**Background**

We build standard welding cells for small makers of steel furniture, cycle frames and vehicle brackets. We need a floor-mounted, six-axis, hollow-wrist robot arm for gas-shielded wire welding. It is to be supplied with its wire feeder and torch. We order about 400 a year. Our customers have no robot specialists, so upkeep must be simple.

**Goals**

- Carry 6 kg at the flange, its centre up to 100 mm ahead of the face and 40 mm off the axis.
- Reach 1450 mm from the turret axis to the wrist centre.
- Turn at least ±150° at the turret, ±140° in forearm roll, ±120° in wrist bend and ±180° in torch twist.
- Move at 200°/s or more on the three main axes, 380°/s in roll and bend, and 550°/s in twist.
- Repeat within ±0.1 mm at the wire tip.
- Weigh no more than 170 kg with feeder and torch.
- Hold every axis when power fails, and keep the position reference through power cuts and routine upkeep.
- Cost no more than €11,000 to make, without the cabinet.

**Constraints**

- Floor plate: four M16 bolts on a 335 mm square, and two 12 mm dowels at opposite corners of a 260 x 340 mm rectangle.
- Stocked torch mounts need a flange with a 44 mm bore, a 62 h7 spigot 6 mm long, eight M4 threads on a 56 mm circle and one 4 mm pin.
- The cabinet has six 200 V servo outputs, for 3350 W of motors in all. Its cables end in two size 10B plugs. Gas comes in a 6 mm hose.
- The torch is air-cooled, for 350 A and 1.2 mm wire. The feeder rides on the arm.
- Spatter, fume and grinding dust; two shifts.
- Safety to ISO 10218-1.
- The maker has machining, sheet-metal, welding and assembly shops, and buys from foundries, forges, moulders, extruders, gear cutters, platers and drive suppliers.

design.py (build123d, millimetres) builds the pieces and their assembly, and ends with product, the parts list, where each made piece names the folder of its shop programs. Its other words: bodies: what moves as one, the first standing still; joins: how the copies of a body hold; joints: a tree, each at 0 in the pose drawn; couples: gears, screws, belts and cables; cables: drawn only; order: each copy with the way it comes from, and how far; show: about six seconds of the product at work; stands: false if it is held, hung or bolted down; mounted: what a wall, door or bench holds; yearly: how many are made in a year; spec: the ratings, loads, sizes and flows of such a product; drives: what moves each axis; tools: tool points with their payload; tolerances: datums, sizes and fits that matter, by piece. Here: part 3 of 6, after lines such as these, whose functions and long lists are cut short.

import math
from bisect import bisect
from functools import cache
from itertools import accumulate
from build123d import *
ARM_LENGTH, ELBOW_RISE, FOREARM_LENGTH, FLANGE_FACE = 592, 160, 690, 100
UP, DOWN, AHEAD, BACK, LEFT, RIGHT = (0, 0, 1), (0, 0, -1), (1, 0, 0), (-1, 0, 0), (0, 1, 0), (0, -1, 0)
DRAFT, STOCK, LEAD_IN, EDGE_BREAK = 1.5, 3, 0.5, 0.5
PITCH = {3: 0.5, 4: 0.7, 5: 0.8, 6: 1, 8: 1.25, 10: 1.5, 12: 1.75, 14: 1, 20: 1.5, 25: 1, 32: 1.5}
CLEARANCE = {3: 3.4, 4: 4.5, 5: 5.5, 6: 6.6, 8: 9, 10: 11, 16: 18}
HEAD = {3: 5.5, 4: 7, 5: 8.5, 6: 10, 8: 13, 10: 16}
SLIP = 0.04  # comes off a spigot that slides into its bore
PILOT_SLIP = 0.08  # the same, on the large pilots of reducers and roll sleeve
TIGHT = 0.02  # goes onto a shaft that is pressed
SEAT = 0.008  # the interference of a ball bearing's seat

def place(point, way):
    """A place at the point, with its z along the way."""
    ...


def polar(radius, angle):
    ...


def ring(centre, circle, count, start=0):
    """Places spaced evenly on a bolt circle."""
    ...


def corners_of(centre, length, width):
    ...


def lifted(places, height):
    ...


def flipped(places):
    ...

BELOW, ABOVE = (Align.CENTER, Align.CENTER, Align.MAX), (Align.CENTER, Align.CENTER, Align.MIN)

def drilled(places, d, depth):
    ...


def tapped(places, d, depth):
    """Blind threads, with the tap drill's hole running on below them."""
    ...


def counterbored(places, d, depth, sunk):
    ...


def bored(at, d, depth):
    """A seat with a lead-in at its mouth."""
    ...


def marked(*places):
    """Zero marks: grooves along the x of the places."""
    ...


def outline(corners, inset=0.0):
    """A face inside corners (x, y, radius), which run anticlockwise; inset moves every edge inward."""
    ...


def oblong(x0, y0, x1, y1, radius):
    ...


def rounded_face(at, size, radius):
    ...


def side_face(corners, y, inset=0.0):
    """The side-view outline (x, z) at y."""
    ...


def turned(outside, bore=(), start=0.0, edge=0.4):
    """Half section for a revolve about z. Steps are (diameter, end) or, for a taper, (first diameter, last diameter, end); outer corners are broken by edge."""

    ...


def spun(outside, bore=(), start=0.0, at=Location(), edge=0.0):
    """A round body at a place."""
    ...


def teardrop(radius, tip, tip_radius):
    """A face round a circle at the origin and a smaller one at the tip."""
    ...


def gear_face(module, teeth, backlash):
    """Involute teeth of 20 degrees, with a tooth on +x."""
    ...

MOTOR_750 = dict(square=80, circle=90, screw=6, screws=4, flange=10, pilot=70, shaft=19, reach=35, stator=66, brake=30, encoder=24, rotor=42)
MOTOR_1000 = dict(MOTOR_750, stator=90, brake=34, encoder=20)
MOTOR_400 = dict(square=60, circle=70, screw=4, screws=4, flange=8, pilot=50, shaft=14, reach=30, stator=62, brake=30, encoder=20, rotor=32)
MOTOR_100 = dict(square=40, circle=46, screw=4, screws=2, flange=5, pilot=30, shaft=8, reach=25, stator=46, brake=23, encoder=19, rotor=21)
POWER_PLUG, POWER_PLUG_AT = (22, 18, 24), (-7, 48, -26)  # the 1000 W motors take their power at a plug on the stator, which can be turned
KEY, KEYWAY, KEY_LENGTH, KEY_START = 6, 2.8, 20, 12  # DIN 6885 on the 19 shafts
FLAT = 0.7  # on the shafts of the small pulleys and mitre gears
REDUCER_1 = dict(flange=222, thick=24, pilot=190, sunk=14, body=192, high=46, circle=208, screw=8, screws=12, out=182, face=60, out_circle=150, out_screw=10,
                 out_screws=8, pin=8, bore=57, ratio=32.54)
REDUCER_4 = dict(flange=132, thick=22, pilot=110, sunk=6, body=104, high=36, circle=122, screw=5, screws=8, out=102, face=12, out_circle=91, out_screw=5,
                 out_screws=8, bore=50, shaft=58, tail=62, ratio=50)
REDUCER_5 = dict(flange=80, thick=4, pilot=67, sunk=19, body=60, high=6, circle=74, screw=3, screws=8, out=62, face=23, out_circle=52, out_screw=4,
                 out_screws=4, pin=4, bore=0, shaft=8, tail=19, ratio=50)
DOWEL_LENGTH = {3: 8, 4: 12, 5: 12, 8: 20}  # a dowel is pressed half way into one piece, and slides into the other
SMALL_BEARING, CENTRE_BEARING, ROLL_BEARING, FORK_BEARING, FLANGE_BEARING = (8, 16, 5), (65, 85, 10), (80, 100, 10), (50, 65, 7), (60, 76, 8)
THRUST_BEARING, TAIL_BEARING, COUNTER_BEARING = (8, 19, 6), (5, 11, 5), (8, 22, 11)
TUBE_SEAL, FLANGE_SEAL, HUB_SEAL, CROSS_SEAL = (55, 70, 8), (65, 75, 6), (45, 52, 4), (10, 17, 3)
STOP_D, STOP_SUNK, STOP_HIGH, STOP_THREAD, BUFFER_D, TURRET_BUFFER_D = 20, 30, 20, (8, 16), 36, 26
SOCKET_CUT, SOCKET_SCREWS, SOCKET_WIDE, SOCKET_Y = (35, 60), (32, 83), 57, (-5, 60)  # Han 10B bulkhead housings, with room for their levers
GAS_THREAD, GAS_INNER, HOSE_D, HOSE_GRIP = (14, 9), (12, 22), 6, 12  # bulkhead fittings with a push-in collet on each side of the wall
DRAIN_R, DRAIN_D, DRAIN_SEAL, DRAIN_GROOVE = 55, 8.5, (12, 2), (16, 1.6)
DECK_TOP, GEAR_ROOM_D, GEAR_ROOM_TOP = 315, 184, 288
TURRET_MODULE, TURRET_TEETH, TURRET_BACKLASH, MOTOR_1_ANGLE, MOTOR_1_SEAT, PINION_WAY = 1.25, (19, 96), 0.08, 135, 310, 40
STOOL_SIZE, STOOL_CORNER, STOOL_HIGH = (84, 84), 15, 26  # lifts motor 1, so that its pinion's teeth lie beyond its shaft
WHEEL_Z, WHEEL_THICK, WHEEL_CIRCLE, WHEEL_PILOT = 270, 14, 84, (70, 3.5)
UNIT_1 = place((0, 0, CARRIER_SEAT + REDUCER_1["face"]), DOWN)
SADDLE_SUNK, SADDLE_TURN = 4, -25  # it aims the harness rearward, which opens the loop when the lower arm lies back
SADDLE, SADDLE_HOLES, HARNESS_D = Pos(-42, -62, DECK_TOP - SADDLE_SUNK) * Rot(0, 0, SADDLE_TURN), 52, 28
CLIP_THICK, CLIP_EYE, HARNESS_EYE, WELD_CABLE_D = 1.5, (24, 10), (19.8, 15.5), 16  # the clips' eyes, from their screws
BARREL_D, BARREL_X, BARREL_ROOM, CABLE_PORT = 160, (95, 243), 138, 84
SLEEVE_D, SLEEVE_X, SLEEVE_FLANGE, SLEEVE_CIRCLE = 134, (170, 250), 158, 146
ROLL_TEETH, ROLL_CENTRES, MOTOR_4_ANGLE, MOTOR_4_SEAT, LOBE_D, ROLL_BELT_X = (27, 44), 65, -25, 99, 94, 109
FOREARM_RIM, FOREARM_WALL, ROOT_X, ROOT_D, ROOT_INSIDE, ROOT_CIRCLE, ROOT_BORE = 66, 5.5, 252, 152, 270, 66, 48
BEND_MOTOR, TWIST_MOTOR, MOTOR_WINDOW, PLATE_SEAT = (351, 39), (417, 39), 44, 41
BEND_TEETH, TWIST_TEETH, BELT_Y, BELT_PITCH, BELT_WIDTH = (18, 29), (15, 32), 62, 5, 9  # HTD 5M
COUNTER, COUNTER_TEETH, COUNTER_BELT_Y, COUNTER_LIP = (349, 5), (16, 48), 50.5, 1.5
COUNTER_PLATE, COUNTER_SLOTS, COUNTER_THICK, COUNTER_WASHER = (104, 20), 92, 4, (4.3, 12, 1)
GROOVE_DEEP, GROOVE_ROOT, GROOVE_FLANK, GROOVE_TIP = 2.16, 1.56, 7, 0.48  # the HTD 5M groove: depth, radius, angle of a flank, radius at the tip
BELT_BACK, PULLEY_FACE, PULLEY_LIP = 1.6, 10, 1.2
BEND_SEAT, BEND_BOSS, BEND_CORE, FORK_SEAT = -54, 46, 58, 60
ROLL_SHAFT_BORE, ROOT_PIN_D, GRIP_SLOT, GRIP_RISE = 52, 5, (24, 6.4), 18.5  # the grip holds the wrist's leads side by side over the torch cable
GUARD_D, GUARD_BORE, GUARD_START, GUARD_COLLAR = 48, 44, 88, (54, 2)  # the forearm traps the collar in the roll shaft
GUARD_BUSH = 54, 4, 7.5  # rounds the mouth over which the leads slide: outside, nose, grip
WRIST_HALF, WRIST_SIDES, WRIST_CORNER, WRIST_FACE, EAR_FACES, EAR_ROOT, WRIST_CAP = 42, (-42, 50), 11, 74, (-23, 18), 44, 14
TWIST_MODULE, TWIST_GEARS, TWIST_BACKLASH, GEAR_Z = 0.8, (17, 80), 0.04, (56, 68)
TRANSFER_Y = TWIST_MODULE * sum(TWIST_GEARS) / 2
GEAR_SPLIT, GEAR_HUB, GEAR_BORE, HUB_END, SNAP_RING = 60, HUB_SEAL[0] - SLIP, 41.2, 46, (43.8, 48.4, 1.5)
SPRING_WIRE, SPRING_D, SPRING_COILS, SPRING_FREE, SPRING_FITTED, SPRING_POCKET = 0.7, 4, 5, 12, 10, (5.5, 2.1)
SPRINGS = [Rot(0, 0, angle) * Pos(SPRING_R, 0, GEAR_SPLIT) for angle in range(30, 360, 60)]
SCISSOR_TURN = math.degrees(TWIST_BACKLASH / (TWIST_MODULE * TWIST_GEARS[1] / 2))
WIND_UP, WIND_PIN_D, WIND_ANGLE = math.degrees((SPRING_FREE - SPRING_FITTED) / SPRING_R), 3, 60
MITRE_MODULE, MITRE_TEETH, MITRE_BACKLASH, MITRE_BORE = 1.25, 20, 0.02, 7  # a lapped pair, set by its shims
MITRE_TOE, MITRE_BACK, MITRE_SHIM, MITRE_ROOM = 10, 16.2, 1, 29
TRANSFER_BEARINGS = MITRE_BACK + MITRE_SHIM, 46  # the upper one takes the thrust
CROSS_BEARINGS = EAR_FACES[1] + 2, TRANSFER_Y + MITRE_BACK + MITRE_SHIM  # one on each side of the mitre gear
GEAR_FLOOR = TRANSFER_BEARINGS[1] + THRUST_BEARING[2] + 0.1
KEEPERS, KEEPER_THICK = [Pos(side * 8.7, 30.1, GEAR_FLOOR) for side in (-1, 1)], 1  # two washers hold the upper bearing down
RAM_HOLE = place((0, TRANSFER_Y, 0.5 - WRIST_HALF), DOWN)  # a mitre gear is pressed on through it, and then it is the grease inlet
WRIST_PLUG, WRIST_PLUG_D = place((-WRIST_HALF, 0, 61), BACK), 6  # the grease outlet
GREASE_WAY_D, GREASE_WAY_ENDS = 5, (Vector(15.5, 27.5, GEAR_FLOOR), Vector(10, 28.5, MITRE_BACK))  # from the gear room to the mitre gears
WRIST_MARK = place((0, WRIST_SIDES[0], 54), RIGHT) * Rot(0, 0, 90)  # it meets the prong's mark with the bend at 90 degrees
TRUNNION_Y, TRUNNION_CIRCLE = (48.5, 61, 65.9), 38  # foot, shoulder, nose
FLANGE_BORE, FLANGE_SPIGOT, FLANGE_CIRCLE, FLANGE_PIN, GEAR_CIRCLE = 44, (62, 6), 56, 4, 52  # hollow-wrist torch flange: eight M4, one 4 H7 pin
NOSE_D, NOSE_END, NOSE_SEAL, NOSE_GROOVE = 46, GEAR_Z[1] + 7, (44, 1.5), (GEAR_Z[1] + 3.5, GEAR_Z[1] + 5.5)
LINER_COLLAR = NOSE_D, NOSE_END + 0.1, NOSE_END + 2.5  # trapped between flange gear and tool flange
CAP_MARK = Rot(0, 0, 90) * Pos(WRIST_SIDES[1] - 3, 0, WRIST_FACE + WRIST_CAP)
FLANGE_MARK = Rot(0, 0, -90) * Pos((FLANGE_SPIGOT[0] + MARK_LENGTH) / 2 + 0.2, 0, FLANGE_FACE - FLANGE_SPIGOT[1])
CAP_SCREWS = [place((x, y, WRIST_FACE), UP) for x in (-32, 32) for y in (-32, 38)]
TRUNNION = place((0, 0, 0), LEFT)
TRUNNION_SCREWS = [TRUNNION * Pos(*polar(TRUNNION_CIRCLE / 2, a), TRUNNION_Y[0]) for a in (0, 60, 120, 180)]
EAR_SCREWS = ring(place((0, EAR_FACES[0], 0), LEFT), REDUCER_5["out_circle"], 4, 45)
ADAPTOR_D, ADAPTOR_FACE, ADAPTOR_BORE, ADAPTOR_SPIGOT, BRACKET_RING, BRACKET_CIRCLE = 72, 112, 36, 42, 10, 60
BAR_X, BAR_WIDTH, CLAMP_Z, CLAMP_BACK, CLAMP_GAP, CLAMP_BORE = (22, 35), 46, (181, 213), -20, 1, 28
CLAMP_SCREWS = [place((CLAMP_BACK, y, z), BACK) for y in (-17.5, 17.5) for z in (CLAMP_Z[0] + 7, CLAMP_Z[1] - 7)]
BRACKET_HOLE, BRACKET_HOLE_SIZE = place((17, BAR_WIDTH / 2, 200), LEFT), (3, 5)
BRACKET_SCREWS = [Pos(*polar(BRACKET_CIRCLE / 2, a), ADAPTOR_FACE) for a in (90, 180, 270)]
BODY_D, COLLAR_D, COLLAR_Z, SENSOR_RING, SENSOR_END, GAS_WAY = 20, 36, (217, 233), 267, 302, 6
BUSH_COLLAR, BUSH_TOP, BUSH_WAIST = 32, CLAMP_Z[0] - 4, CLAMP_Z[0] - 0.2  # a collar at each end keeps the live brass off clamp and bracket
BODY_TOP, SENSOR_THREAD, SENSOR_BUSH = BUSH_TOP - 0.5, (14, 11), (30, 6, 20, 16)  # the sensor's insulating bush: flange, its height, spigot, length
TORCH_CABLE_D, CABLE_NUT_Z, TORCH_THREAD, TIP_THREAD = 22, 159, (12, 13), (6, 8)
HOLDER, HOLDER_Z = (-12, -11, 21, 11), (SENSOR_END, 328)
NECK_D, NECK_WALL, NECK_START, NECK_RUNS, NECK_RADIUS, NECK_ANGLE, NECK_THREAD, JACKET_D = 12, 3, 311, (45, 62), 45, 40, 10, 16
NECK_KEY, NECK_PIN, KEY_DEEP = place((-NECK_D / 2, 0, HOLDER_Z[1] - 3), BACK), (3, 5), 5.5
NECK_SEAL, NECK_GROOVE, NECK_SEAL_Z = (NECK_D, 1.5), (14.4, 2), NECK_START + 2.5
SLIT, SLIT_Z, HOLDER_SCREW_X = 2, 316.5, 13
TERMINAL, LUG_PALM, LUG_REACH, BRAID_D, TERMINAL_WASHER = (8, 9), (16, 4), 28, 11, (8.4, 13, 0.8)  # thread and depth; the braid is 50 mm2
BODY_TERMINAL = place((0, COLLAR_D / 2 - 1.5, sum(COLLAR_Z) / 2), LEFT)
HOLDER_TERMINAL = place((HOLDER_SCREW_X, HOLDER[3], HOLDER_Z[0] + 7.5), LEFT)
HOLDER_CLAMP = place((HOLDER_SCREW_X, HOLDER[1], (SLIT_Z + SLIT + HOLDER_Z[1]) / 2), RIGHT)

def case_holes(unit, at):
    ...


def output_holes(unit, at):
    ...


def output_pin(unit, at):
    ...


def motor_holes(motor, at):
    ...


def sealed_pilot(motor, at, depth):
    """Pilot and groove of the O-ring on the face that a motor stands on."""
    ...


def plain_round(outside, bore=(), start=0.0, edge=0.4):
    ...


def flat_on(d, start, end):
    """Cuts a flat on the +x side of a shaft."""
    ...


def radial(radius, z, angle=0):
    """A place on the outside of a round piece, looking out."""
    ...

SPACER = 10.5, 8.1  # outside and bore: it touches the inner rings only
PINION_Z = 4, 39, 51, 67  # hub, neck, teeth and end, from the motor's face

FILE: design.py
def key_slot(start, end):
    """Cuts the keyway of a hub on a 19 shaft."""
    with Locations((0, 0, start)):
        Box(MOTOR_750["shaft"] / 2 + KEYWAY, KEY, end - start, align=(Align.MIN, Align.CENTER, Align.MIN), mode=Mode.SUBTRACT)


WHEEL_SCREWS = ring(Pos(0, 0, WHEEL_Z + WHEEL_THICK), WHEEL_CIRCLE, 6, 30)


def make_centre_wheel():
    top, end = WHEEL_Z + WHEEL_THICK, GEAR_ROOM_TOP + CENTRE_BEARING[2] - 0.5
    with BuildPart() as wheel:
        extrude(Plane.XY.offset(WHEEL_Z) * gear_face(TURRET_MODULE, TURRET_TEETH[1], TURRET_BACKLASH), WHEEL_THICK)
        revolve(turned([(71, GEAR_ROOM_TOP), (CENTRE_BEARING[0] + SEAT, end)], start=top - 1), Axis.Z)
        bored(Pos(0, 0, end), REDUCER_1["bore"], end - WHEEL_Z)
        bored(place((0, 0, WHEEL_Z), DOWN), *WHEEL_PILOT)
        counterbored(WHEEL_SCREWS, 5, WHEEL_THICK, 5.5)
    return wheel.part


ROLL_STOP_X, ROLL_STOP_D, ROLL_STOP_PINS = 228, 10, (20, 24)
SHAFT_STOP, SLEEVE_STOP = radial(ROLL_BEARING[0] / 2, ROLL_STOP_X, 90), radial(SLEEVE_D / 2, ROLL_STOP_X, -90)
SLEEVE_MARK = Pos(1 - SLEEVE_FLANGE / 2, 0, SLEEVE_X[1])


def make_roll_sleeve():
    """The cartridge that holds reducer 4 and the front bearing."""
    (rear, front), mouth = SLEEVE_X, BARREL_X[1]
    seat = front - 2 - ROLL_BEARING[2]
    with BuildPart() as sleeve:
        revolve(turned([(SLEEVE_D - 2, mouth - 26), (SLEEVE_D - PILOT_SLIP, mouth), (SLEEVE_FLANGE, front)],
                       [(REDUCER_4["pilot"], seat - 4), (ROLL_BEARING[1] - 6, seat), (ROLL_BEARING[1] - TIGHT, front)], rear, 0.5), Axis.Z)
        tapped(case_holes(REDUCER_4, place((0, 0, rear), DOWN)), 5, 15)
        counterbored(ring(Pos(0, 0, front), SLEEVE_CIRCLE, 8, 22.5), 4, front - mouth, 4.2)
        drilled([SLEEVE_STOP], ROLL_STOP_D, 16)
        marked(SLEEVE_MARK)
    return sleeve.part


ROLL_FLANGE = (SLEEVE_X[0] + REDUCER_4["face"], 8)


def make_roll_shaft():
    (rear, thick), end = ROLL_FLANGE, ROOT_X + 4
    with BuildPart() as shaft:
        revolve(turned([(60 - SLIP, rear), (REDUCER_4["out"], rear + thick), (ROLL_BEARING[0] + SEAT, end - 4), (ROLL_BEARING[0] - SLIP, end)],
                       [(ROLL_SHAFT_BORE, end - GUARD_COLLAR[1] - 0.1), (GUARD_COLLAR[0] + 0.2, end)], rear - 3, 0.3), Axis.Z)
        drilled(output_holes(REDUCER_4, Pos(0, 0, rear + thick)), CLEARANCE[5], thick)
        tapped(ring(Pos(0, 0, end), ROOT_CIRCLE, 4, 45), 8, 14)
        drilled([Pos(0, -ROOT_CIRCLE / 2, end)], ROOT_PIN_D, DOWEL_LENGTH[ROOT_PIN_D] / 2)
        drilled([SHAFT_STOP], ROLL_STOP_D, 17)
    return shaft.part


def pulley_d(teeth):
    """Over the teeth of an HTD 5M pulley."""
    return teeth * BELT_PITCH / math.pi - 1.14


def groove_flank(teeth, off=0.0):
    """One flank of a groove on +x, or the line that runs off from it: root, start and end of the straight, middle and end of the tip's arc."""
    radius, up, out = pulley_d(teeth) / 2, Vector(*polar(1, GROOVE_FLANK)), Vector(*polar(1, GROOVE_FLANK + 90))
    centre = Vector(radius - GROOVE_DEEP + GROOVE_ROOT, 0)
    foot = centre + out * (GROOVE_ROOT + GROOVE_TIP)
    tip = foot + up * (math.sqrt(foot.dot(up) ** 2 - foot.length**2 + (radius + 0.01 - GROOVE_TIP) ** 2) - foot.dot(up))
    ways = -out, (tip.normalized() - out).normalized(), tip.normalized()
    return [centre - Vector(GROOVE_ROOT - off, 0), centre + out * (GROOVE_ROOT - off), *(tip + way * (GROOVE_TIP + off) for way in ways)]

def toothed(teeth, z=0):
    """Cuts a pulley's grooves from z on, over its face width."""
    root, *left = groove_flank(teeth)
    right, mouth = [Vector(p.X, -p.Y) for p in left], Vector(pulley_d(teeth) / 2 + 1, 0)
    edges = [Edge.make_three_point_arc(right[0], root, left[0])]
    for side in (left, right):
        edges += [Edge.make_line(*side[:2]), Edge.make_three_point_arc(*side[1:]), Edge.make_line(side[-1], mouth)]
    groove = Pos(0, 0, z) * Face(Wire(edges))
    extrude([Rot(0, 0, 360 * k / teeth) * groove for k in range(teeth)], PULLEY_FACE, dir=UP, mode=Mode.SUBTRACT)


def hub_screw(hub, shaft):
    return radial(shaft / 2 + HUB_WALL, -hub[1])


def motor_pulley(teeth, hub, shaft):
    """The driver of a belt, with its hub and its lip on one side."""
    d = pulley_d(teeth)
    with BuildPart() as pulley:
        revolve(turned([(shaft + 2 * HUB_WALL, -PULLEY_LIP), (d + 4, 0), (d, PULLEY_FACE)], [(shaft, PULLEY_FACE)], -hub[0], 0.3), Axis.Z)
        toothed(teeth)
        drilled([hub_screw(hub, shaft)], 4, 8)
    return pulley.part


MOTOR_HUB, ROLL_MOTOR_HUB, TWIST_MOTOR_HUB = (14, 7.6), (9, 5.1), (9, 3.8)  # from the teeth to the hub's end, and to its set screw
HUB_WALL, PULLEY_SET_Z, ROLL_PULLEY_HUB, TWIST_RECESS = 6, 7.7, 21, (26, 4.8)


def make_wrist_motor_pulley():
    return motor_pulley(BEND_TEETH[0], MOTOR_HUB, MOTOR_100["shaft"])


def make_twist_motor_pulley():
    return motor_pulley(COUNTER_TEETH[0], TWIST_MOTOR_HUB, MOTOR_100["shaft"])


def make_roll_motor_pulley():
    return motor_pulley(ROLL_TEETH[0], ROLL_MOTOR_HUB, MOTOR_400["shaft"])


COUNTER_STEP = BELT_Y - COUNTER_BELT_Y  # from the large row of teeth to the small


def make_counter_pulley():
    """Two rows of teeth in one piece, on a double-row bearing. Its seat is N7, and stays tight when the motors warm it."""
    large, small, (_, seat, wide), end = pulley_d(COUNTER_TEETH[1]), pulley_d(TWIST_TEETH[0]), COUNTER_BEARING, COUNTER_STEP + PULLEY_FACE
    with BuildPart() as pulley:
        revolve(turned([(large + 3, 0), (large, PULLEY_FACE), (small + 4, COUNTER_STEP), (small, end)],
                       [(seat - TIGHT, wide - COUNTER_LIP), (COUNTER_WASHER[1] + 2, end)], -COUNTER_LIP, 0.3), Axis.Z)
        toothed(COUNTER_TEETH[1])
        toothed(TWIST_TEETH[0], COUNTER_STEP)
    return pulley.part


def wrist_pulley(teeth, bore):
    """A driven pulley in a prong: its lip lies outside, and its set screw goes in through a groove."""
    d, end = pulley_d(teeth), PULLEY_FACE + PULLEY_LIP
    with BuildPart() as pulley:
        revolve(turned([(d, PULLEY_FACE), (d + 4, end)], [*bore, (8, end)], 0, 0.3), Axis.Z)
        toothed(teeth)
        drilled([radial(d / 2, PULLEY_SET_Z)], 4, d / 2 - 2)
        drilled([radial(d / 2, PULLEY_SET_Z)], CLEARANCE[4], d / 2 - 14)
    return pulley.part


def make_bend_pulley():
    return wrist_pulley(BEND_TEETH[1], [])


def make_twist_pulley():
    return wrist_pulley(TWIST_TEETH[1], [TWIST_RECESS])


ROLL_SET_SCREWS = [radial(35, ROLL_PULLEY_HUB - 5, angle) for angle in (0, 90)]


def make_roll_pulley():
    d = pulley_d(ROLL_TEETH[1])
    with BuildPart() as pulley:
        revolve(turned([(d, PULLEY_FACE), (d + 4, PULLEY_FACE + PULLEY_LIP), (70, ROLL_PULLEY_HUB)], [(REDUCER_4["shaft"], ROLL_PULLEY_HUB)], 0, 0.3), Axis.Z)
        toothed(ROLL_TEETH[1])
        drilled(ROLL_SET_SCREWS, 4, 8)
    return pulley.part


CROSS_SEAT = CROSS_BEARINGS[1] + THRUST_BEARING[2]
CROSS_STEPS = TRANSFER_Y + MITRE_TOE, TRANSFER_Y + MITRE_BACK + 0.2, CROSS_SEAT, BELT_Y - 0.5 + TWIST_RECESS[1], BELT_Y - 0.5 + PULLEY_FACE + PULLEY_LIP
CROSS_SEAL_Y, CROSS_FLAT = CROSS_SEAT + 0.1, CROSS_STEPS[3] + 0.6


def make_trunnion():
    """Carries the wrist in the left prong, and inside it the cross shaft with the seal that keeps the grease from the belts."""
    foot, shoulder, nose = TRUNNION_Y
    with BuildPart() as trunnion:
        revolve(turned([(FORK_BEARING[0] - SLIP, WRIST_SIDES[1] + 0.5), (FORK_BEARING[0] + SEAT, FORK_SEAT - 0.5), (54, shoulder), (23.5, nose)],
                       [(MITRE_ROOM + 2, CROSS_BEARINGS[1] - 0.5), (THRUST_BEARING[1] - SEAT, CROSS_SEAT), (CROSS_SEAL[1], CROSS_SEAL_Y + CROSS_SEAL[2]),
                        (CROSS_SEAL[0] + 3, nose)], foot, 0.3), Axis.Z)
        counterbored([TRUNNION.inverse() * at * Pos(0, 0, shoulder - foot) for at in TRUNNION_SCREWS], 4, shoulder - foot, 4.5)
    return trunnion.part


def make_cross_shaft():
    (toe, gear, seat, pulley, end), (tail, _, wide) = CROSS_STEPS, TAIL_BEARING
    with BuildPart() as shaft:
        revolve(turned([(tail + SEAT, CROSS_BEARINGS[0] + wide), (tail + 0.5, toe), (MITRE_BORE + TIGHT, gear), (THRUST_BEARING[0] + SEAT, seat),
                        (CROSS_SEAL[0], pulley), (8 - TIGHT, end)], start=CROSS_BEARINGS[0], edge=0.3), Axis.Z)
        flat_on(MITRE_BORE, toe, gear)
        flat_on(8, CROSS_FLAT, end)
    return shaft.part


TRANSFER_JOURNAL, TRANSFER_NOSE = SMALL_BEARING[0] + SEAT, MITRE_BACK + 0.2  # the journal is ground to m5, and the gear stops on its shim
TRANSFER_SEAT = TRANSFER_BEARINGS[1] + THRUST_BEARING[2]


def make_transfer_shaft():
    with BuildPart() as shaft:
        revolve(turned([(MITRE_BORE + TIGHT, TRANSFER_NOSE), (TRANSFER_JOURNAL, TRANSFER_SEAT), (SPACER[0], GEAR_Z[0] + 1)], start=MITRE_TOE, edge=0.3), Axis.Z)
        extrude(Plane.XY.offset(GEAR_Z[0]) * gear_face(TWIST_MODULE, TWIST_GEARS[0], TWIST_BACKLASH), GEAR_Z[1] - GEAR_Z[0] - 0.5)
        flat_on(MITRE_BORE, MITRE_TOE, TRANSFER_NOSE)
    return shaft.part


GEAR_SCREWS = ring(place((0, 0, GEAR_SPLIT), DOWN), GEAR_CIRCLE, 6, -WIND_ANGLE)[1:]
WIND_HOLES, WIND_PLUG = ring(Location(), GEAR_CIRCLE, 2, WIND_ANGLE), Pos(*polar(GEAR_CIRCLE / 2, WIND_ANGLE), FLANGE_FACE)
RING_GROOVE = GEAR_Z[0] - SNAP_RING[2] - 0.15, GEAR_Z[0] - 0.05


def spring_pockets(side):
    """The springs' pockets in the wheel (side -1) or in the scissor gear (1): each is as long as a free spring, which presses on the end toward that side."""
    half, wide = SPRING_FITTED / 2, SPRING_POCKET[0] / 2
    start, end = sorted((side * half, side * (half - SPRING_FREE)))
    return [Rot(0, 0, -side * SCISSOR_TURN) * at * outline(oblong(-wide, start, wide, end, 1)) for at in SPRINGS]


def make_flange_gear():
    end = GEAR_Z[1] + 2
    with BuildPart() as gear:
        extrude(Plane.XY.offset(GEAR_SPLIT) * gear_face(TWIST_MODULE, TWIST_GEARS[1], TWIST_BACKLASH), GEAR_Z[1] - GEAR_SPLIT)
        revolve(turned([(GEAR_HUB, GEAR_SPLIT + 1), (FLANGE_BEARING[0] - SLIP, end), (NOSE_D, NOSE_END)], start=HUB_END), Axis.Z)
        drilled([Pos(0, 0, NOSE_END)], GEAR_BORE, NOSE_END - HUB_END)
        add(spun([(GEAR_HUB + 1, RING_GROOVE[1])], [(SNAP_RING[0], RING_GROOVE[1])], RING_GROOVE[0]), mode=Mode.SUBTRACT)
        add(spun([(NOSE_D + 1, NOSE_GROOVE[1])], [(NOSE_SEAL[0], NOSE_GROOVE[1])], NOSE_GROOVE[0]), mode=Mode.SUBTRACT)
        counterbored(GEAR_SCREWS, 3, end - GEAR_SPLIT, 3.5)
        drilled(lifted(WIND_HOLES[:1], end), WIND_PIN_D, end - GEAR_SPLIT)
        extrude(spring_pockets(-1), SPRING_POCKET[1], dir=UP, mode=Mode.SUBTRACT)
    return gear.part


def make_scissor_gear():
    thick = GEAR_SPLIT - GEAR_Z[0]
    with BuildPart() as gear:
        extrude(Plane.XY.offset(GEAR_Z[0]) * gear_face(TWIST_MODULE, TWIST_GEARS[1], TWIST_BACKLASH), thick)
        drilled([Pos(0, 0, GEAR_SPLIT)], HUB_SEAL[0], thick)
        drilled(lifted(WIND_HOLES, GEAR_SPLIT), WIND_PIN_D, thick)
        extrude(spring_pockets(1), SPRING_POCKET[1], dir=DOWN, mode=Mode.SUBTRACT)
    return gear.part


def make_scissor_spring():
    return plain_round([(SPRING_D, SPRING_FITTED)], [(SPRING_D - 2 * SPRING_WIRE, SPRING_FITTED)], edge=0)


FLANGE_SCREWS = ring(Pos(0, 0, FLANGE_FACE), FLANGE_CIRCLE, 8)
FLANGE_PIN_AT = Pos(*polar(FLANGE_CIRCLE / 2, 22.5), FLANGE_FACE)


def make_tool_flange():
    start, seat = GEAR_Z[1] + 2.3, NOSE_D + 0.3
    bore = [(seat + 2 * LEAD_IN, seat, start + 1), (seat, LINER_COLLAR[2] + 0.1), (FLANGE_BORE, FLANGE_FACE)]
    with BuildPart() as flange:
        revolve(turned([(FLANGE_BEARING[0], GEAR_Z[1] + FLANGE_BEARING[2]), (FLANGE_SEAL[0], FLANGE_FACE - FLANGE_SPIGOT[1]),
                        (FLANGE_SPIGOT[0] - TIGHT, FLANGE_FACE)], bore, start, 0.3), Axis.Z)
        tapped(lifted(GEAR_SCREWS, GEAR_SPLIT - start), 3, 7)
        drilled([WIND_PLUG], 4, 7)
        drilled([WIND_PLUG], 4 - PITCH[4], FLANGE_FACE - start)
        tapped(FLANGE_SCREWS, 4, 9)
        drilled([FLANGE_PIN_AT], FLANGE_PIN, 8)
        marked(FLANGE_MARK)
    return flange.part


ADAPTOR_SCREWS = ring(Pos(0, 0, ADAPTOR_FACE), FLANGE_CIRCLE, 4, 45)


def make_torch_adaptor():
    start = FLANGE_FACE - FLANGE_SPIGOT[1] + 0.5
    with BuildPart() as adaptor:
        revolve(turned([(ADAPTOR_D, ADAPTOR_FACE), (ADAPTOR_SPIGOT - SLIP, ADAPTOR_FACE + 3)],
                       [(FLANGE_SPIGOT[0], FLANGE_FACE), (ADAPTOR_BORE, ADAPTOR_FACE + 3)], start, 0.5), Axis.Z)
        counterbored(ADAPTOR_SCREWS, 4, ADAPTOR_FACE - FLANGE_FACE, 7)
        tapped(BRACKET_SCREWS, 4, 7.5)
        drilled(flipped([FLANGE_PIN_AT]), FLANGE_PIN + 0.1, 5)
    return adaptor.part


def make_insulating_bush():
    outside = [(BUSH_COLLAR, BUSH_WAIST), (CLAMP_BORE, CLAMP_Z[1]), (BUSH_COLLAR, COLLAR_Z[0])]
    return plain_round(outside, [(BODY_D - 4 * TIGHT, COLLAR_Z[0])], BUSH_TOP, 0)


def make_torch_body():
    """Its thread in the sensor, and the sensor's in the neck holder, are locked; the neck is aimed by turning the bush in its clamp."""
    d, long = SENSOR_THREAD
    end = COLLAR_Z[1] + long
    with BuildPart() as body:
        revolve(turned([(BODY_D, COLLAR_Z[0]), (COLLAR_D, COLLAR_Z[1]), (d, end)], [(GAS_WAY, end)], BODY_TOP), Axis.Z)
        tapped([place((0, 0, BODY_TOP), DOWN)], *TORCH_THREAD)
        with Locations(BODY_TERMINAL):
            Box(COLLAR_D, COLLAR_D, 2, align=ABOVE, mode=Mode.SUBTRACT)
        tapped([BODY_TERMINAL], *TERMINAL)
    return body.part


def neck_path(start=0, short=0):
    """The centre line of the torch neck, from start past its beginning to short of its end."""
    bend = Pos(NECK_RADIUS, 0, NECK_START + NECK_RUNS[0])
    point = lambda angle, run=0: (bend * Rot(0, angle, 0) * Pos(-NECK_RADIUS, 0, run)).position
    return Wire([Edge.make_line((0, 0, NECK_START + start), point(0)), Edge.make_three_point_arc(point(0), point(NECK_ANGLE / 2), point(NECK_ANGLE)),
                 Edge.make_line(point(NECK_ANGLE), point(NECK_ANGLE, NECK_RUNS[1] - short))])


def bent_tube(outside, inside, start=0, short=0):
    with BuildPart() as tube:
        with BuildSketch(Plane.XY.offset(NECK_START + start)):
            Circle(outside / 2)
            Circle(inside / 2, mode=Mode.SUBTRACT)
        sweep(path=neck_path(start, short))
    return tube.part


def make_torch_neck():
    with BuildPart() as neck:
        add(bent_tube(NECK_D, NECK_D - 2 * NECK_WALL))
        chamfer(neck.faces().sort_by(Axis.Z)[0].outer_wire().edges(), LEAD_IN)
        drilled([NECK_KEY], NECK_PIN[0], NECK_WALL + 1)
    return neck.part


# ================================================================ milled pieces
STOOL_PLAN, STOOL_SPIGOT = rounded_face(Location(), STOOL_SIZE, STOOL_CORNER), (MOTOR_1000["pilot"] - SLIP, 2.8)


def make_motor_stool():
    d, high = STOOL_SPIGOT
    with BuildPart() as stool:
        extrude(STOOL_PLAN, STOOL_HIGH)
        add(spun([(d, STOOL_HIGH + high)], start=STOOL_HIGH - 1, edge=0.4))
        sealed_pilot(MOTOR_1000, Location(), 3.5)
        drilled([Pos(0, 0, STOOL_HIGH + high)], PINION_WAY, STOOL_HIGH + high)
        drilled(motor_holes(MOTOR_1000, Pos(0, 0, STOOL_HIGH)), CLEARANCE[6], STOOL_HIGH)
    return stool.part


def wrist_section(z):
    (right, left), half, cut = WRIST_SIDES, WRIST_HALF, WRIST_CORNER
    front = [(half - cut, right, 6), (half, right + cut, 6), (half, left - cut, 6), (half - cut, left, 6)]
    return Plane.XY.offset(z) * outline(front + [(-x, y, r) for x, y, r in front[::-1]])


def wrist_side(y):
    half = WRIST_HALF
    corners = [(half, 0), (half, WRIST_FACE), (-half, WRIST_FACE), (-half, 0)]
    return Plane.XZ.offset(-y) * Face(Wire([*map(Edge.make_line, corners, corners[1:]), Edge.make_three_point_arc(corners[-1], (0, -half), corners[0])]))


GEAR_ROOM, DRIVER_WAY, RAM_THREAD = 72, 8.2, (10, 11)
MITRE_FLOOR = CROSS_BEARINGS[0] + TAIL_BEARING[2]
MITRE_POCKET = [(side * MITRE_ROOM / 2, z, radius) for side, z, radius in ((-1, -MITRE_ROOM / 2, 14), (1, -MITRE_ROOM / 2, 14), (1, MITRE_BACK + 0.4, 5),
                                                                          (-1, MITRE_BACK + 0.4, 5))]
GREASE_WAY = Plane(GREASE_WAY_ENDS[0], z_dir=GREASE_WAY_ENDS[0] - GREASE_WAY_ENDS[1]).location * Pos(0, 0, 1)
GREASE_WAY_LENGTH = round((GREASE_WAY_ENDS[0] - GREASE_WAY_ENDS[1]).length) + 4
EAR_PIN = output_pin(REDUCER_5, place((0, BEND_SEAT + REDUCER_5["face"], 0), RIGHT))


def make_wrist_housing():
    (right, left), face, gap = WRIST_SIDES, place((0, 0, WRIST_FACE), UP), EAR_FACES[1] - EAR_FACES[0]
    with BuildPart() as housing:
        extrude(wrist_section(0), WRIST_FACE)
        extrude(wrist_section(0), -WRIST_HALF)
        extrude(wrist_side(0), left + 1, both=True, mode=Mode.INTERSECT)
        with Locations((0, sum(EAR_FACES) / 2, EAR_ROOT)):
            Box(3 * WRIST_HALF, gap, 3 * WRIST_HALF, align=BELOW, mode=Mode.SUBTRACT)
        # Right ear, on the output of reducer 5
        seat = BEND_SEAT + REDUCER_5["face"]
        bored(place((0, right, 0), RIGHT), REDUCER_5["pilot"] + 3, seat - 2 - right)
        bored(place((0, seat - 2, 0), RIGHT), REDUCER_5["out"], 2)
        drilled(EAR_SCREWS, CLEARANCE[4], 12)
        drilled([EAR_PIN], REDUCER_5["pin"], 12)
        marked(WRIST_MARK)
        # Left ear: mitre gears, trunnion, the cross shaft's tail, and the driver's way to the screws opposite
        bored(place((0, left, 0), LEFT), FORK_BEARING[0], left - TRUNNION_Y[0])
        extrude(side_face(MITRE_POCKET, left), left - MITRE_FLOOR, mode=Mode.SUBTRACT)
        tail = place((0, MITRE_FLOOR, 0), LEFT)
        bored(tail, TAIL_BEARING[1], TAIL_BEARING[2] + 0.3)
        tapped(TRUNNION_SCREWS, 4, 10)
        drilled(lifted(EAR_SCREWS, left - EAR_FACES[0]), DRIVER_WAY, left - EAR_FACES[1])
        drilled(lifted([RAM_HOLE], 1), RAM_THREAD[0], RAM_THREAD[1] + 1)
        drilled([RAM_HOLE], RAM_THREAD[0] - PITCH[RAM_THREAD[0]], WRIST_HALF - 10)
        # Twist axis
        bored(face, FLANGE_BEARING[1], WRIST_FACE - GEAR_Z[1])
        drilled([face], GEAR_ROOM, WRIST_FACE - GEAR_FLOOR)
        bored(Pos(0, 0, GEAR_FLOOR), HUB_SEAL[1], HUB_SEAL[2])
        drilled([face], HUB_SEAL[0] + 1, WRIST_FACE - EAR_ROOT)
        transfer = face * Pos(0, TRANSFER_Y)
        drilled([transfer], THRUST_BEARING[1], WRIST_FACE - TRANSFER_BEARINGS[1])
        drilled([transfer], SMALL_BEARING[1] + TIGHT, WRIST_FACE - MITRE_TOE)
        drilled([WRIST_PLUG], WRIST_PLUG_D, 8)
        drilled([GREASE_WAY], GREASE_WAY_D, GREASE_WAY_LENGTH)
        tapped(KEEPERS, 3, 6)
        tapped(CAP_SCREWS, 4, 9)
    return housing.part


WRIST_CAP_UNDER = WRIST_FACE + 0.2  # the cap clamps the bearing's outer ring; liquid gasket closes the gap


def make_wrist_cap():
    end = Pos(0, 0, WRIST_FACE + WRIST_CAP)
    with BuildPart() as cap:
        extrude(wrist_section(WRIST_CAP_UNDER), WRIST_FACE + WRIST_CAP - WRIST_CAP_UNDER)
        bored(place((0, 0, WRIST_CAP_UNDER), DOWN), FLANGE_BEARING[1], GEAR_Z[1] + FLANGE_BEARING[2] - WRIST_CAP_UNDER)
        bored(end, FLANGE_SEAL[1], FLANGE_SEAL[2])
        drilled([end], FLANGE_SEAL[1] - 5, WRIST_CAP)
        counterbored(lifted(CAP_SCREWS, WRIST_CAP), 4, WRIST_CAP, 4.5)
        marked(CAP_MARK)
    return cap.part


BRACKET_UNDER = ADAPTOR_FACE + BRACKET_RING
BRACKET_SIDE = [(CLAMP_GAP / 2, CLAMP_Z[0]), (BAR_X[0], CLAMP_Z[0], 5.5), (BAR_X[0], BRACKET_UNDER, 5.5), (CLAMP_GAP / 2, BRACKET_UNDER),
                (CLAMP_GAP / 2, ADAPTOR_FACE), (BAR_X[1], ADAPTOR_FACE),
                (BAR_X[1], CLAMP_Z[1] - 14, 4), (BAR_X[0] - 1, CLAMP_Z[1], 4), (CLAMP_GAP / 2, CLAMP_Z[1])]


def bracket_ring():
    """Round as the adaptor, and drawn out in front, where the bar stands on it."""
    radius, half = ADAPTOR_D / 2, BAR_WIDTH / 2
    x, y = polar(radius, math.degrees(math.atan2(half, BAR_X[1]) + math.acos(radius / math.hypot(half, BAR_X[1]))))
    corners = [(x, -y), (BAR_X[1], -half), (BAR_X[1], half), (x, y)]
    return Plane.XY.offset(ADAPTOR_FACE) * Face(Wire([*map(Edge.make_line, corners, corners[1:]),
                                                      Edge.make_three_point_arc(corners[-1], (-radius, 0), corners[0])]))


def make_torch_bracket():
    with BuildPart() as bracket:
        extrude(bracket_ring(), BRACKET_RING)
        extrude(side_face(BRACKET_SIDE, 0), BAR_WIDTH / 2, both=True)
        bored(place((0, 0, ADAPTOR_FACE), DOWN), ADAPTOR_SPIGOT, BRACKET_RING + 8)
        drilled(flipped(BRACKET_SCREWS), CLEARANCE[4], BRACKET_RING)
        drilled([Pos(0, 0, CLAMP_Z[1])], CLAMP_BORE, CLAMP_Z[1] - CLAMP_Z[0])
        tapped(lifted(CLAMP_SCREWS, CLAMP_BACK - CLAMP_GAP / 2), 4, 10)
        drilled([BRACKET_HOLE], *BRACKET_HOLE_SIZE)
    return bracket.part


CLAMP_PLAN = Plane.XY.offset(CLAMP_Z[0]) * outline([(CLAMP_BACK, -BAR_WIDTH / 2, 1.5), (-CLAMP_GAP / 2, -BAR_WIDTH / 2), (-CLAMP_GAP / 2, BAR_WIDTH / 2),
                                                    (CLAMP_BACK, BAR_WIDTH / 2, 1.5)])


def make_torch_clamp():
    with BuildPart() as clamp:
        extrude(CLAMP_PLAN, CLAMP_Z[1] - CLAMP_Z[0])
        drilled([Pos(0, 0, CLAMP_Z[1])], CLAMP_BORE, CLAMP_Z[1] - CLAMP_Z[0])
        counterbored(CLAMP_SCREWS, 4, -CLAMP_BACK, 4.2)
    return clamp.part


NECK_KEYWAY = Plane.XY.offset(HOLDER_Z[1] - KEY_DEEP) * outline(oblong(-9, -(NECK_PIN[0] + TIGHT) / 2, 0, (NECK_PIN[0] + TIGHT) / 2, 1.1))


def make_neck_holder():
    (top, end), (_, y0, x1, y1), (groove, wide) = HOLDER_Z, HOLDER, NECK_GROOVE
    with BuildPart() as holder:
        extrude(Plane.XY.offset(top) * outline(oblong(*HOLDER, 2)), end - top)
        drilled([place((0, 0, top), DOWN)], 10, NECK_START - top)
        bored(Pos(0, 0, end), NECK_D + 0.05, end - NECK_START)
        drilled([Pos(0, 0, NECK_SEAL_Z + wide / 2)], groove, wide)
        extrude(NECK_KEYWAY, KEY_DEEP, mode=Mode.SUBTRACT)
        with Locations((0, 0, SLIT_Z)):
            Box(x1, y1 - y0, SLIT, align=(Align.MIN, Align.CENTER, Align.MIN), mode=Mode.SUBTRACT)
            Box(x1, SLIT, end - SLIT_Z, align=(Align.MIN, Align.CENTER, Align.MIN), mode=Mode.SUBTRACT)
        drilled([HOLDER_CLAMP], 5, y1 - y0)
        drilled([HOLDER_CLAMP], CLEARANCE[5], -y0)
        tapped([HOLDER_TERMINAL], *TERMINAL)
    return holder.part


# ================================================================ bought parts
def motor_section(motor, z, corner):
    """The section of a square frame at z, whose corners are turned to the diameter corner."""
    return Plane.XY.offset(z) * (Face.make_rect(motor["square"], motor["square"]) & Face(Wire.make_circle(corner / 2)))


def motor_body(motor, start, end):
    """Adds a length of a motor's frame, relieved at the corners for the screws."""
    extrude(motor_section(motor, start, motor["square"] * 1.15), end - start, dir=UP)
    drilled(ring(Pos(0, 0, end), motor["circle"], 4, 45), HEAD[motor["screw"]] + 2, end - start)


def motor_flange(motor):
    """Adds the flange and the pilot that a motor is screwed on by."""
    extrude(motor_section(motor, 0, motor["circle"] + 2 * motor["screw"] + 2), motor["flange"], dir=DOWN)
    add(spun([(motor["pilot"] - SLIP, 2.8)], start=-1, edge=0.5))


def motor_stator(motor):
    with BuildPart() as stator:
        motor_flange(motor)
        motor_body(motor, -motor["stator"], -motor["flange"])
        drilled(motor_holes(motor, Location()), CLEARANCE[motor["screw"]], motor["flange"])
        if motor is MOTOR_1000:
            with Locations(POWER_PLUG_AT):
                Box(*POWER_PLUG)
        add(spun([(motor["rotor"] + 1, -motor["flange"] - 1), (motor["shaft"] + 4.1, 3)], start=-motor["stator"]), mode=Mode.SUBTRACT)
    return stator.part


def motor_brake(motor):
    end, size = -motor["stator"] - motor["brake"], motor["square"]
    with BuildPart() as brake:
        motor_body(motor, end, -motor["stator"])
        add(spun([(motor["shaft"] + 0.1, end + 6), (0.6 * size + 1, end + 11), (motor["shaft"] + 0.1, -motor["stator"])], start=end), mode=Mode.SUBTRACT)
    return brake.part


def motor_encoder(motor):
    """The encoder's cap, between the power socket and the signal socket."""
    start, size = -motor["stator"] - motor["brake"], motor["square"]
    end = start - motor["encoder"]
    with BuildPart() as encoder:
        revolve(turned([(0.72 * size, start)], start=end, edge=2), Axis.Z)
        with Locations((0, 0, start)):
            Box(size - 2, 0.3 * size, 0.7 * motor["encoder"], align=BELOW)
        drilled([Pos(0, 0, start)], 0.5 * size, motor["encoder"] - 5)
    return encoder.part


def motor_socket(motor, side, face):
    """Where a lead leaves one of the two sockets (side), by one of its two faces, in the motor's frame."""
    return Vector(side * 0.43 * motor["square"], face * 0.15 * motor["square"], -motor["stator"] - motor["brake"] - 0.35 * motor["encoder"])


def motor_rotor(motor):
    shaft, back, size = motor["shaft"], -motor["stator"] - motor["brake"], motor["square"]
    with BuildPart() as rotor:
        revolve(turned([(0.4 * size, back - 4), (shaft, back + 6.5), (0.6 * size, back + 10.5), (shaft, 0.2 - motor["stator"]),
                        (motor["rotor"], -motor["flange"] - 1.2),
                        (shaft + 4, PINION_Z[0]), (shaft - TIGHT, motor["reach"])], start=back - 6, edge=0.3), Axis.Z)
        if shaft == MOTOR_750["shaft"]:
            with Locations((shaft / 2 - 3.5, 0, KEY_START)):
                Box(KEY, KEY, KEY_LENGTH, align=(Align.MIN, Align.CENTER, Align.MIN), mode=Mode.SUBTRACT)
            drilled([Pos(0, 0, motor["reach"])], 6, 14)
        else:
            flat_on(shaft, PINION_Z[0] + 1, motor["reach"])
    return rotor.part


def make_key():
    with BuildPart() as key:
        with Locations((MOTOR_750["shaft"] / 2 - 3.5, 0, KEY_START)):
            Box(KEY, KEY, KEY_LENGTH, align=(Align.MIN, Align.CENTER, Align.MIN))
    return key.part


STUD_COLLAR = COUNTER_BELT_Y - 0.5 - COUNTER_LIP - PLATE_SEAT - COUNTER_THICK
STUD_END = STUD_COLLAR + COUNTER_BEARING[2] - 0.1  # short of the bearing's face, so that the washer clamps its inner ring


def make_counter_stud():
    d = COUNTER_BEARING[0]
    with BuildPart() as stud:
        add(hexagon_fitting(d, COUNTER_THICK - 0.2, 14, STUD_COLLAR - 1, [(11, STUD_COLLAR), (d - 0.01, STUD_END)]))
        drilled([Pos(0, 0, STUD_END)], 4, 10)
    return stud.part


def seal_ring(unit):
    """The O-ring in the output face, inside the screws: its bore and its cord."""
    return unit["bore"] + 7, 2


def cycloid_case(unit):
    """The ring gear of a cycloidal reducer, with the outer races of its main bearings."""
    out, sunk = unit["out"], -unit["sunk"]
    with BuildPart() as case:
        revolve(turned([(unit["pilot"] - PILOT_SLIP, sunk + 5), (unit["pilot"] - 3, sunk + 7.8), (unit["pilot"] - PILOT_SLIP, 0),
                        (unit["flange"], unit["thick"]), (unit["body"], unit["high"])],
                       [(out + 0.1, 1), (out + 8.1, unit["thick"] - 1), (out + 0.1, unit["high"])], sunk, 0.5), Axis.Z)
        drilled(case_holes(unit, Pos(0, 0, unit["thick"])), CLEARANCE[unit["screw"]], unit["thick"])
    return case.part


def out_depth(unit):
    return 2 * unit["out_screw"] + 3


def pin_hole(unit):
    drilled([output_pin(unit, Pos(0, 0, unit["face"]))], unit["pin"] + TIGHT, DOWEL_LENGTH[unit["pin"]] / 2 + 1)


def cycloid_carrier(unit):
    out, (bore, cord) = unit["out"], seal_ring(unit)
    with BuildPart() as carrier:
        revolve(turned([(out - SLIP, 1.05), (out + 8, unit["thick"] - 1.05), (out - PILOT_SLIP, unit["face"])], [(unit["bore"], unit["face"])],
                       1 - unit["sunk"], 0.5), Axis.Z)
        add(spun([(bore + 2 * cord + 0.8, unit["face"])], [(bore - 0.8, unit["face"])], unit["face"] - 0.8 * cord), mode=Mode.SUBTRACT)
        drilled(output_holes(unit, Pos(0, 0, unit["face"])), unit["out_screw"], out_depth(unit))
        pin_hole(unit)
        if unit is REDUCER_1:
            drilled([place((0, 0, -unit["sunk"]), DOWN)], 66.1, 26)
            drilled([Pos(0, -DRAIN_R, unit["face"])], 10, unit["face"] + unit["sunk"])  # the grease's way past a crankshaft
    return carrier.part


def make_centre_gear():
    """The hollow input of reducer 1, which the centre wheel is screwed to."""
    start = UNIT_1.position.Z - 11.9
    with BuildPart() as gear:
        revolve(turned([(66, WHEEL_Z - 8), (96, WHEEL_Z), (WHEEL_PILOT[0] - SLIP, WHEEL_Z + 3)], [(REDUCER_1["bore"], WHEEL_Z + 3)], start), Axis.Z)
        drilled(lifted(WHEEL_SCREWS, -WHEEL_THICK), 5, 8)
    return gear.part


def make_input_gear():
    """The input gear that comes with a cycloidal reducer, bored for the motor."""
    reach = MOTOR_750["reach"]
    with BuildPart() as gear:
        revolve(turned([(30, reach + 4)], start=PINION_Z[0] + 0.5), Axis.Z)
        extrude(Plane.XY.offset(reach + 4) * gear_face(1.25, 14, 0.05), 11)
        drilled([Pos(0, 0, reach)], MOTOR_750["shaft"], reach)
        key_slot(0, reach - 1)
        drilled([Pos(0, 0, reach + 15)], CLEARANCE[6], 15)
    return gear.part


def wave_case(unit):
    """The circular spline of a strain wave reducer, with the outer ring of its crossed rollers."""
    out, back = unit["out"], 4 - unit["high"]
    with BuildPart() as case:
        revolve(turned([(unit["body"], -unit["thick"]), (unit["flange"], 0), (unit["pilot"] - SLIP, unit["sunk"])],
                       [(unit["shaft"] + 0.1, back), (out + 0.1, 1), (out + 2.6, unit["sunk"] - 1), (out + 0.1, unit["sunk"])], -unit["high"]), Axis.Z)
        drilled(case_holes(unit, Location()), CLEARANCE[unit["screw"]], unit["thick"])
    return case.part


def wave_cam(unit):
    """The wave generator's diameter, and where it ends."""
    return round(0.7 * unit["out"]), unit["face"] - 8


def wave_output(unit):
    out, (cam, end) = unit["out"], wave_cam(unit)
    with BuildPart() as output:
        revolve(turned([(out - SLIP, 1.05), (out + 2.5, unit["sunk"] - 1.05), (out - SLIP, unit["face"])],
                       [(cam + 0.1, end + 0.1), (60 if unit["bore"] else 0, unit["face"])], 4.5 - unit["high"]), Axis.Z)
        drilled(output_holes(unit, Pos(0, 0, unit["face"])), unit["out_screw"], 10)
        if "pin" in unit:
            pin_hole(unit)
    return output.part


def wave_generator(unit):
    cam, end = wave_cam(unit)
    with BuildPart() as generator:
        revolve(turned([(unit["shaft"] - TIGHT, 4.1 - unit["high"]), (cam, end)], [(unit["bore"], end)], -unit["tail"]), Axis.Z)
        for angle in (0, 90) if unit["bore"] else (0,):
            with Locations(Rot(0, 0, angle)):
                flat_on(unit["shaft"], -unit["tail"], -unit["high"] - 1)
    return generator.part

def make_mitre_gear():
    """A straight mitre gear, its apex at the origin and a gap on +x; its flanks are the involutes of the back cone."""
    r, toe, slope, pressure = MITRE_MODULE * MITRE_TEETH / 2, 0.7, math.sqrt(0.5), math.radians(20)
    back = r / slope
    involute = lambda high: math.tan(a := math.acos(min(back * math.cos(pressure) / (back + high), 1))) - a
    half_gap = lambda high: ((math.pi * MITRE_MODULE + MITRE_BACKLASH) / 4 / back + involute(high) - involute(0)) / slope
    heel = lambda high, turn=0: Vector(*polar(r + high * slope, math.degrees(turn)), r - high * slope)
    flank = [MITRE_MODULE * k for k in (-1.25, -0.85, -0.55, -0.25, 0, 0.25, 0.5, 0.8, 1.15)]
    points = [heel(high, half_gap(high)) for high in flank] + [heel(high, -half_gap(high)) for high in flank[::-1]]
    gap = lambda x: Wire.make_polygon([p * (x / (p.X + p.Z)) for p in points])
    tip, root, hub = heel(MITRE_MODULE), heel(-1.7 * MITRE_MODULE), MITRE_BORE / 2 + 3
    section = [tip * toe, tip, root, Vector(hub, 0, root.Z), Vector(hub, 0, MITRE_BACK), Vector(0, 0, MITRE_BACK), Vector(0, 0, MITRE_TOE),
               Vector(2 * r * toe - MITRE_TOE, 0, MITRE_TOE)]
    with BuildPart() as gear:
        revolve(Face(Wire.make_polygon(section)), Axis.Z)
        with PolarLocations(0, MITRE_TEETH):
            add(Solid.make_loft([gap(1.2 * r), gap(2.2 * r)]), mode=Mode.SUBTRACT)
        with BuildSketch():
            Circle(MITRE_BORE / 2)
            with Locations((MITRE_BORE - FLAT, 0)):
                Rectangle(MITRE_BORE, MITRE_BORE, mode=Mode.SUBTRACT)
        extrude(amount=MITRE_BACK, mode=Mode.SUBTRACT)
    return gear.part


def bearing_rings(bore, outside, width):
    split = bore + 0.35 * (outside - bore)
    return plain_round([(split - 0.2, width)], [(bore, width)], edge=0.3), plain_round([(outside, width)], [(split + 0.2, width)], edge=0.3)


def lip_seal(bore, outside, width):
    return plain_round([(outside, width)], [(outside - 3, 1.5), (bore + 2, bore, width / 2), (bore, bore + 3, width)], edge=0.3)


def o_ring(bore, cord):
    with BuildPart() as seal:
        Torus((bore + cord) / 2, cord / 2)
    return seal.part


def timing_belt(teeth, centres):
    """The back of a belt from a driver at the origin to a pulley on +x."""
    small, large = (pulley_d(t) / 2 + 0.02 for t in teeth)
    with BuildPart() as belt:
        extrude(Pos(centres, 0) * teardrop(large + BELT_BACK, (-centres, 0), small + BELT_BACK), BELT_WIDTH, dir=UP)
        extrude(Pos(centres, 0) * teardrop(large, (-centres, 0), small), BELT_WIDTH, dir=UP, mode=Mode.SUBTRACT)
    return belt.part


@cache
def screw(standard, d, length):
    """A socket screw: cap head (ISO4762), button head (ISO7380) or headless (ISO4026)."""
    head, high = {"ISO4762": (HEAD[d], d), "ISO7380": (1.9 * d if d < 6 else 1.75 * d, 0.55 * d), "ISO4026": (d, 0)}[standard]
    heads = {"ISO4762": [(head, 0.9 * d), (head, 0.9 * head, d)], "ISO7380": [(head, 0.15 * high), (head, 0.9 * head, 0.4 * high), (0.9 * head, 0.8 * d, high)]}
    with BuildPart() as piece:
        revolve(turned([(0.78 * d, d, 0.11 * d - length), (d, 0), *heads.get(standard, [])], start=-length, edge=0), Axis.Z)
        with BuildSketch(Plane.XY.offset(high)):
            RegularPolygon({"ISO4762": 0.4, "ISO7380": 0.3, "ISO4026": 0.25}[standard] * d, 6, major_radius=False)
        extrude(amount=-0.5 * (high or d), mode=Mode.SUBTRACT)
    return piece.part


def hexagon_fitting(thread, length, flats, high, above, bore=0):
    """A fitting with a male thread below z = 0, a hexagon, and round steps above it."""
    with BuildPart() as fitting:
        with BuildSketch():
            RegularPolygon(flats / 2, 6, major_radius=False)
        extrude(amount=high)
        revolve(turned([(thread, high), *above], start=-length), Axis.Z)
        if bore:
            drilled([Pos(0, 0, 60)], bore, 120)
    return fitting.part


def stop_pad(d, pin=STOP_D, high=STOP_HIGH):
    return plain_round([(d, high)], [(pin + 0.1, high)], edge=0.8)


def make_snap_ring():
    bore, outside, thick = SNAP_RING
    with BuildPart() as snap:
        revolve(turned([(outside, thick)], [(bore, thick)], edge=0), Axis.Z, 352)
    return snap.part


ELBOW_OUTLET, UNION_END = (0, 18, 11.5), 19


def bulkhead_fitting(high, above, way):
    """Adds a body that is screwed into a wall. Behind the wall a hose is pushed through a collet and a seal to its stop; the gas's way runs on to z = way."""
    (d, length), (inner, end) = GAS_THREAD, GAS_INNER
    add(hexagon_fitting(d, length, 17, high, above))
    add(spun([(inner - 1, 1.5 - end), (inner - 3, 2.5 - end), (inner, 1 - length)], start=-end))
    drilled([place((0, 0, -end), DOWN)], HOSE_D, HOSE_GRIP)
    drilled([place((0, 0, -end), DOWN)], HOSE_D - 2, end + way)


def make_hose_union():
    with BuildPart() as union:
        bulkhead_fitting(7, [(12, UNION_END - 2.5), (9, UNION_END - 1.5), (11, UNION_END)], UNION_END)
        drilled([Pos(0, 0, UNION_END)], HOSE_D, HOSE_GRIP)
    return union.part


def make_hose_elbow():
    """A swivel elbow; its outlet lies close along the wall, and points along +y."""
    with BuildPart() as elbow:
        add(spun([(11, ELBOW_OUTLET[1])], start=3, at=place((0, 0, ELBOW_OUTLET[2]), LEFT), edge=0.8))
        bulkhead_fitting(5, [(13, 18)], ELBOW_OUTLET[2] + 2.5)
        drilled([place(ELBOW_OUTLET, LEFT)], HOSE_D, HOSE_GRIP - 1)
        drilled([place(ELBOW_OUTLET, LEFT)], HOSE_D - 2.5, ELBOW_OUTLET[1])
    return elbow.part


def make_guard_bush():
    outside, nose, grip = GUARD_BUSH
    with BuildPart() as bush:
        revolve(turned([(outside, grip)], [(GUARD_BORE, 0), (GUARD_D - 4 * TIGHT, grip)], -nose, 0), Axis.Z)
        fillet(bush.edges().group_by(Axis.Z)[0], 2.4)
    return bush.part


def make_lead_grip():
    """A straight foot with a flat clamp, in the root of the forearm: it takes the twist of the roll off the plugs of motors 5 and 6."""
    (wide, high), drop = GRIP_SLOT, ROOT_CIRCLE / 2 - GRIP_RISE
    with BuildPart() as grip:
        extrude(outline(oblong(-5, high / 2 + 0.5 - drop, 5, 5, 2)), 2)
        with BuildSketch():
            with Locations((0, -drop)):
                SlotOverall(wide + 3, high + 3)
                SlotOverall(wide, high, mode=Mode.SUBTRACT)
        extrude(amount=10)
        drilled([Pos(0, 0, 2)], CLEARANCE[4], 2)
    return grip.part


def make_socket():
    """A Han 10B bulkhead housing with its insert and its lever."""
    with BuildPart() as socket:
        extrude(rounded_face(Location(), (43, 93), 5), 4)
        extrude(rounded_face(Location(), (41, 71), 5), 29)
        extrude(rounded_face(Location(), (33, 57), 3), -20)
        extrude(rounded_face(Pos(0, 0, 29), (35, 65), 3), -14, mode=Mode.SUBTRACT)
        for side, way in ((1, AHEAD), (-1, BACK)):
            add(spun([(9, SOCKET_WIDE / 2)], start=20, at=place((0, 0, 18), way)))
            extrude(Plane.YZ.offset(side * SOCKET_WIDE / 2) * outline([(-8, 11, 5), (54, 20, 3), (54, 30, 3), (-8, 38, 8)]), 2, dir=(-side, 0, 0))
        add(spun([(7, SOCKET_WIDE / 2 - 1)], start=1 - SOCKET_WIDE / 2, at=place((0, 50, 25), AHEAD)))
        drilled(corners_of(Pos(0, 0, 4), *SOCKET_SCREWS), CLEARANCE[4], 4)
    return socket.part


def make_saddle():
    """It squeezes the harness by 1 against the deck."""
    r, t = HARNESS_D / 2 - 0.5, 1.5
    reach, top = SADDLE_HOLES / 2 + 7, SADDLE_SUNK + HARNESS_D - 1
    half = [(reach, 0), (reach, t), (r + t, t, 1), (r + t, top + t, r + t - 0.1)]
    inner = [(r, top, r - 0.1), (r, 0, 2.5)]
    mirrored = lambda points: [(-x, *rest) for x, *rest in points[::-1]]
    with BuildPart() as saddle:
        extrude(side_face(half + mirrored(half) + mirrored(inner) + inner, 0), 9, both=True)
        drilled([Pos(side * SADDLE_HOLES / 2, 0, t) for side in (-1, 1)], CLEARANCE[5], t)
    return saddle.part


def p_clip(eye, outside, bore):
    """A rubber-lined clip whose bore is less than its cable, so that it grips."""
    with BuildPart() as clip:
        with BuildSketch(Plane.XZ):
            with Locations(eye):
                Circle(outside / 2)
            with Locations((-6, 0)):
                Rectangle(eye[0] + 6, CLIP_THICK, align=(Align.MIN, Align.MIN))
            with Locations(eye):
                Circle(bore / 2, mode=Mode.SUBTRACT)
        extrude(amount=6, both=True)
        drilled([Pos(0, 0, CLIP_THICK)], CLEARANCE[5], CLIP_THICK)
    return clip.part
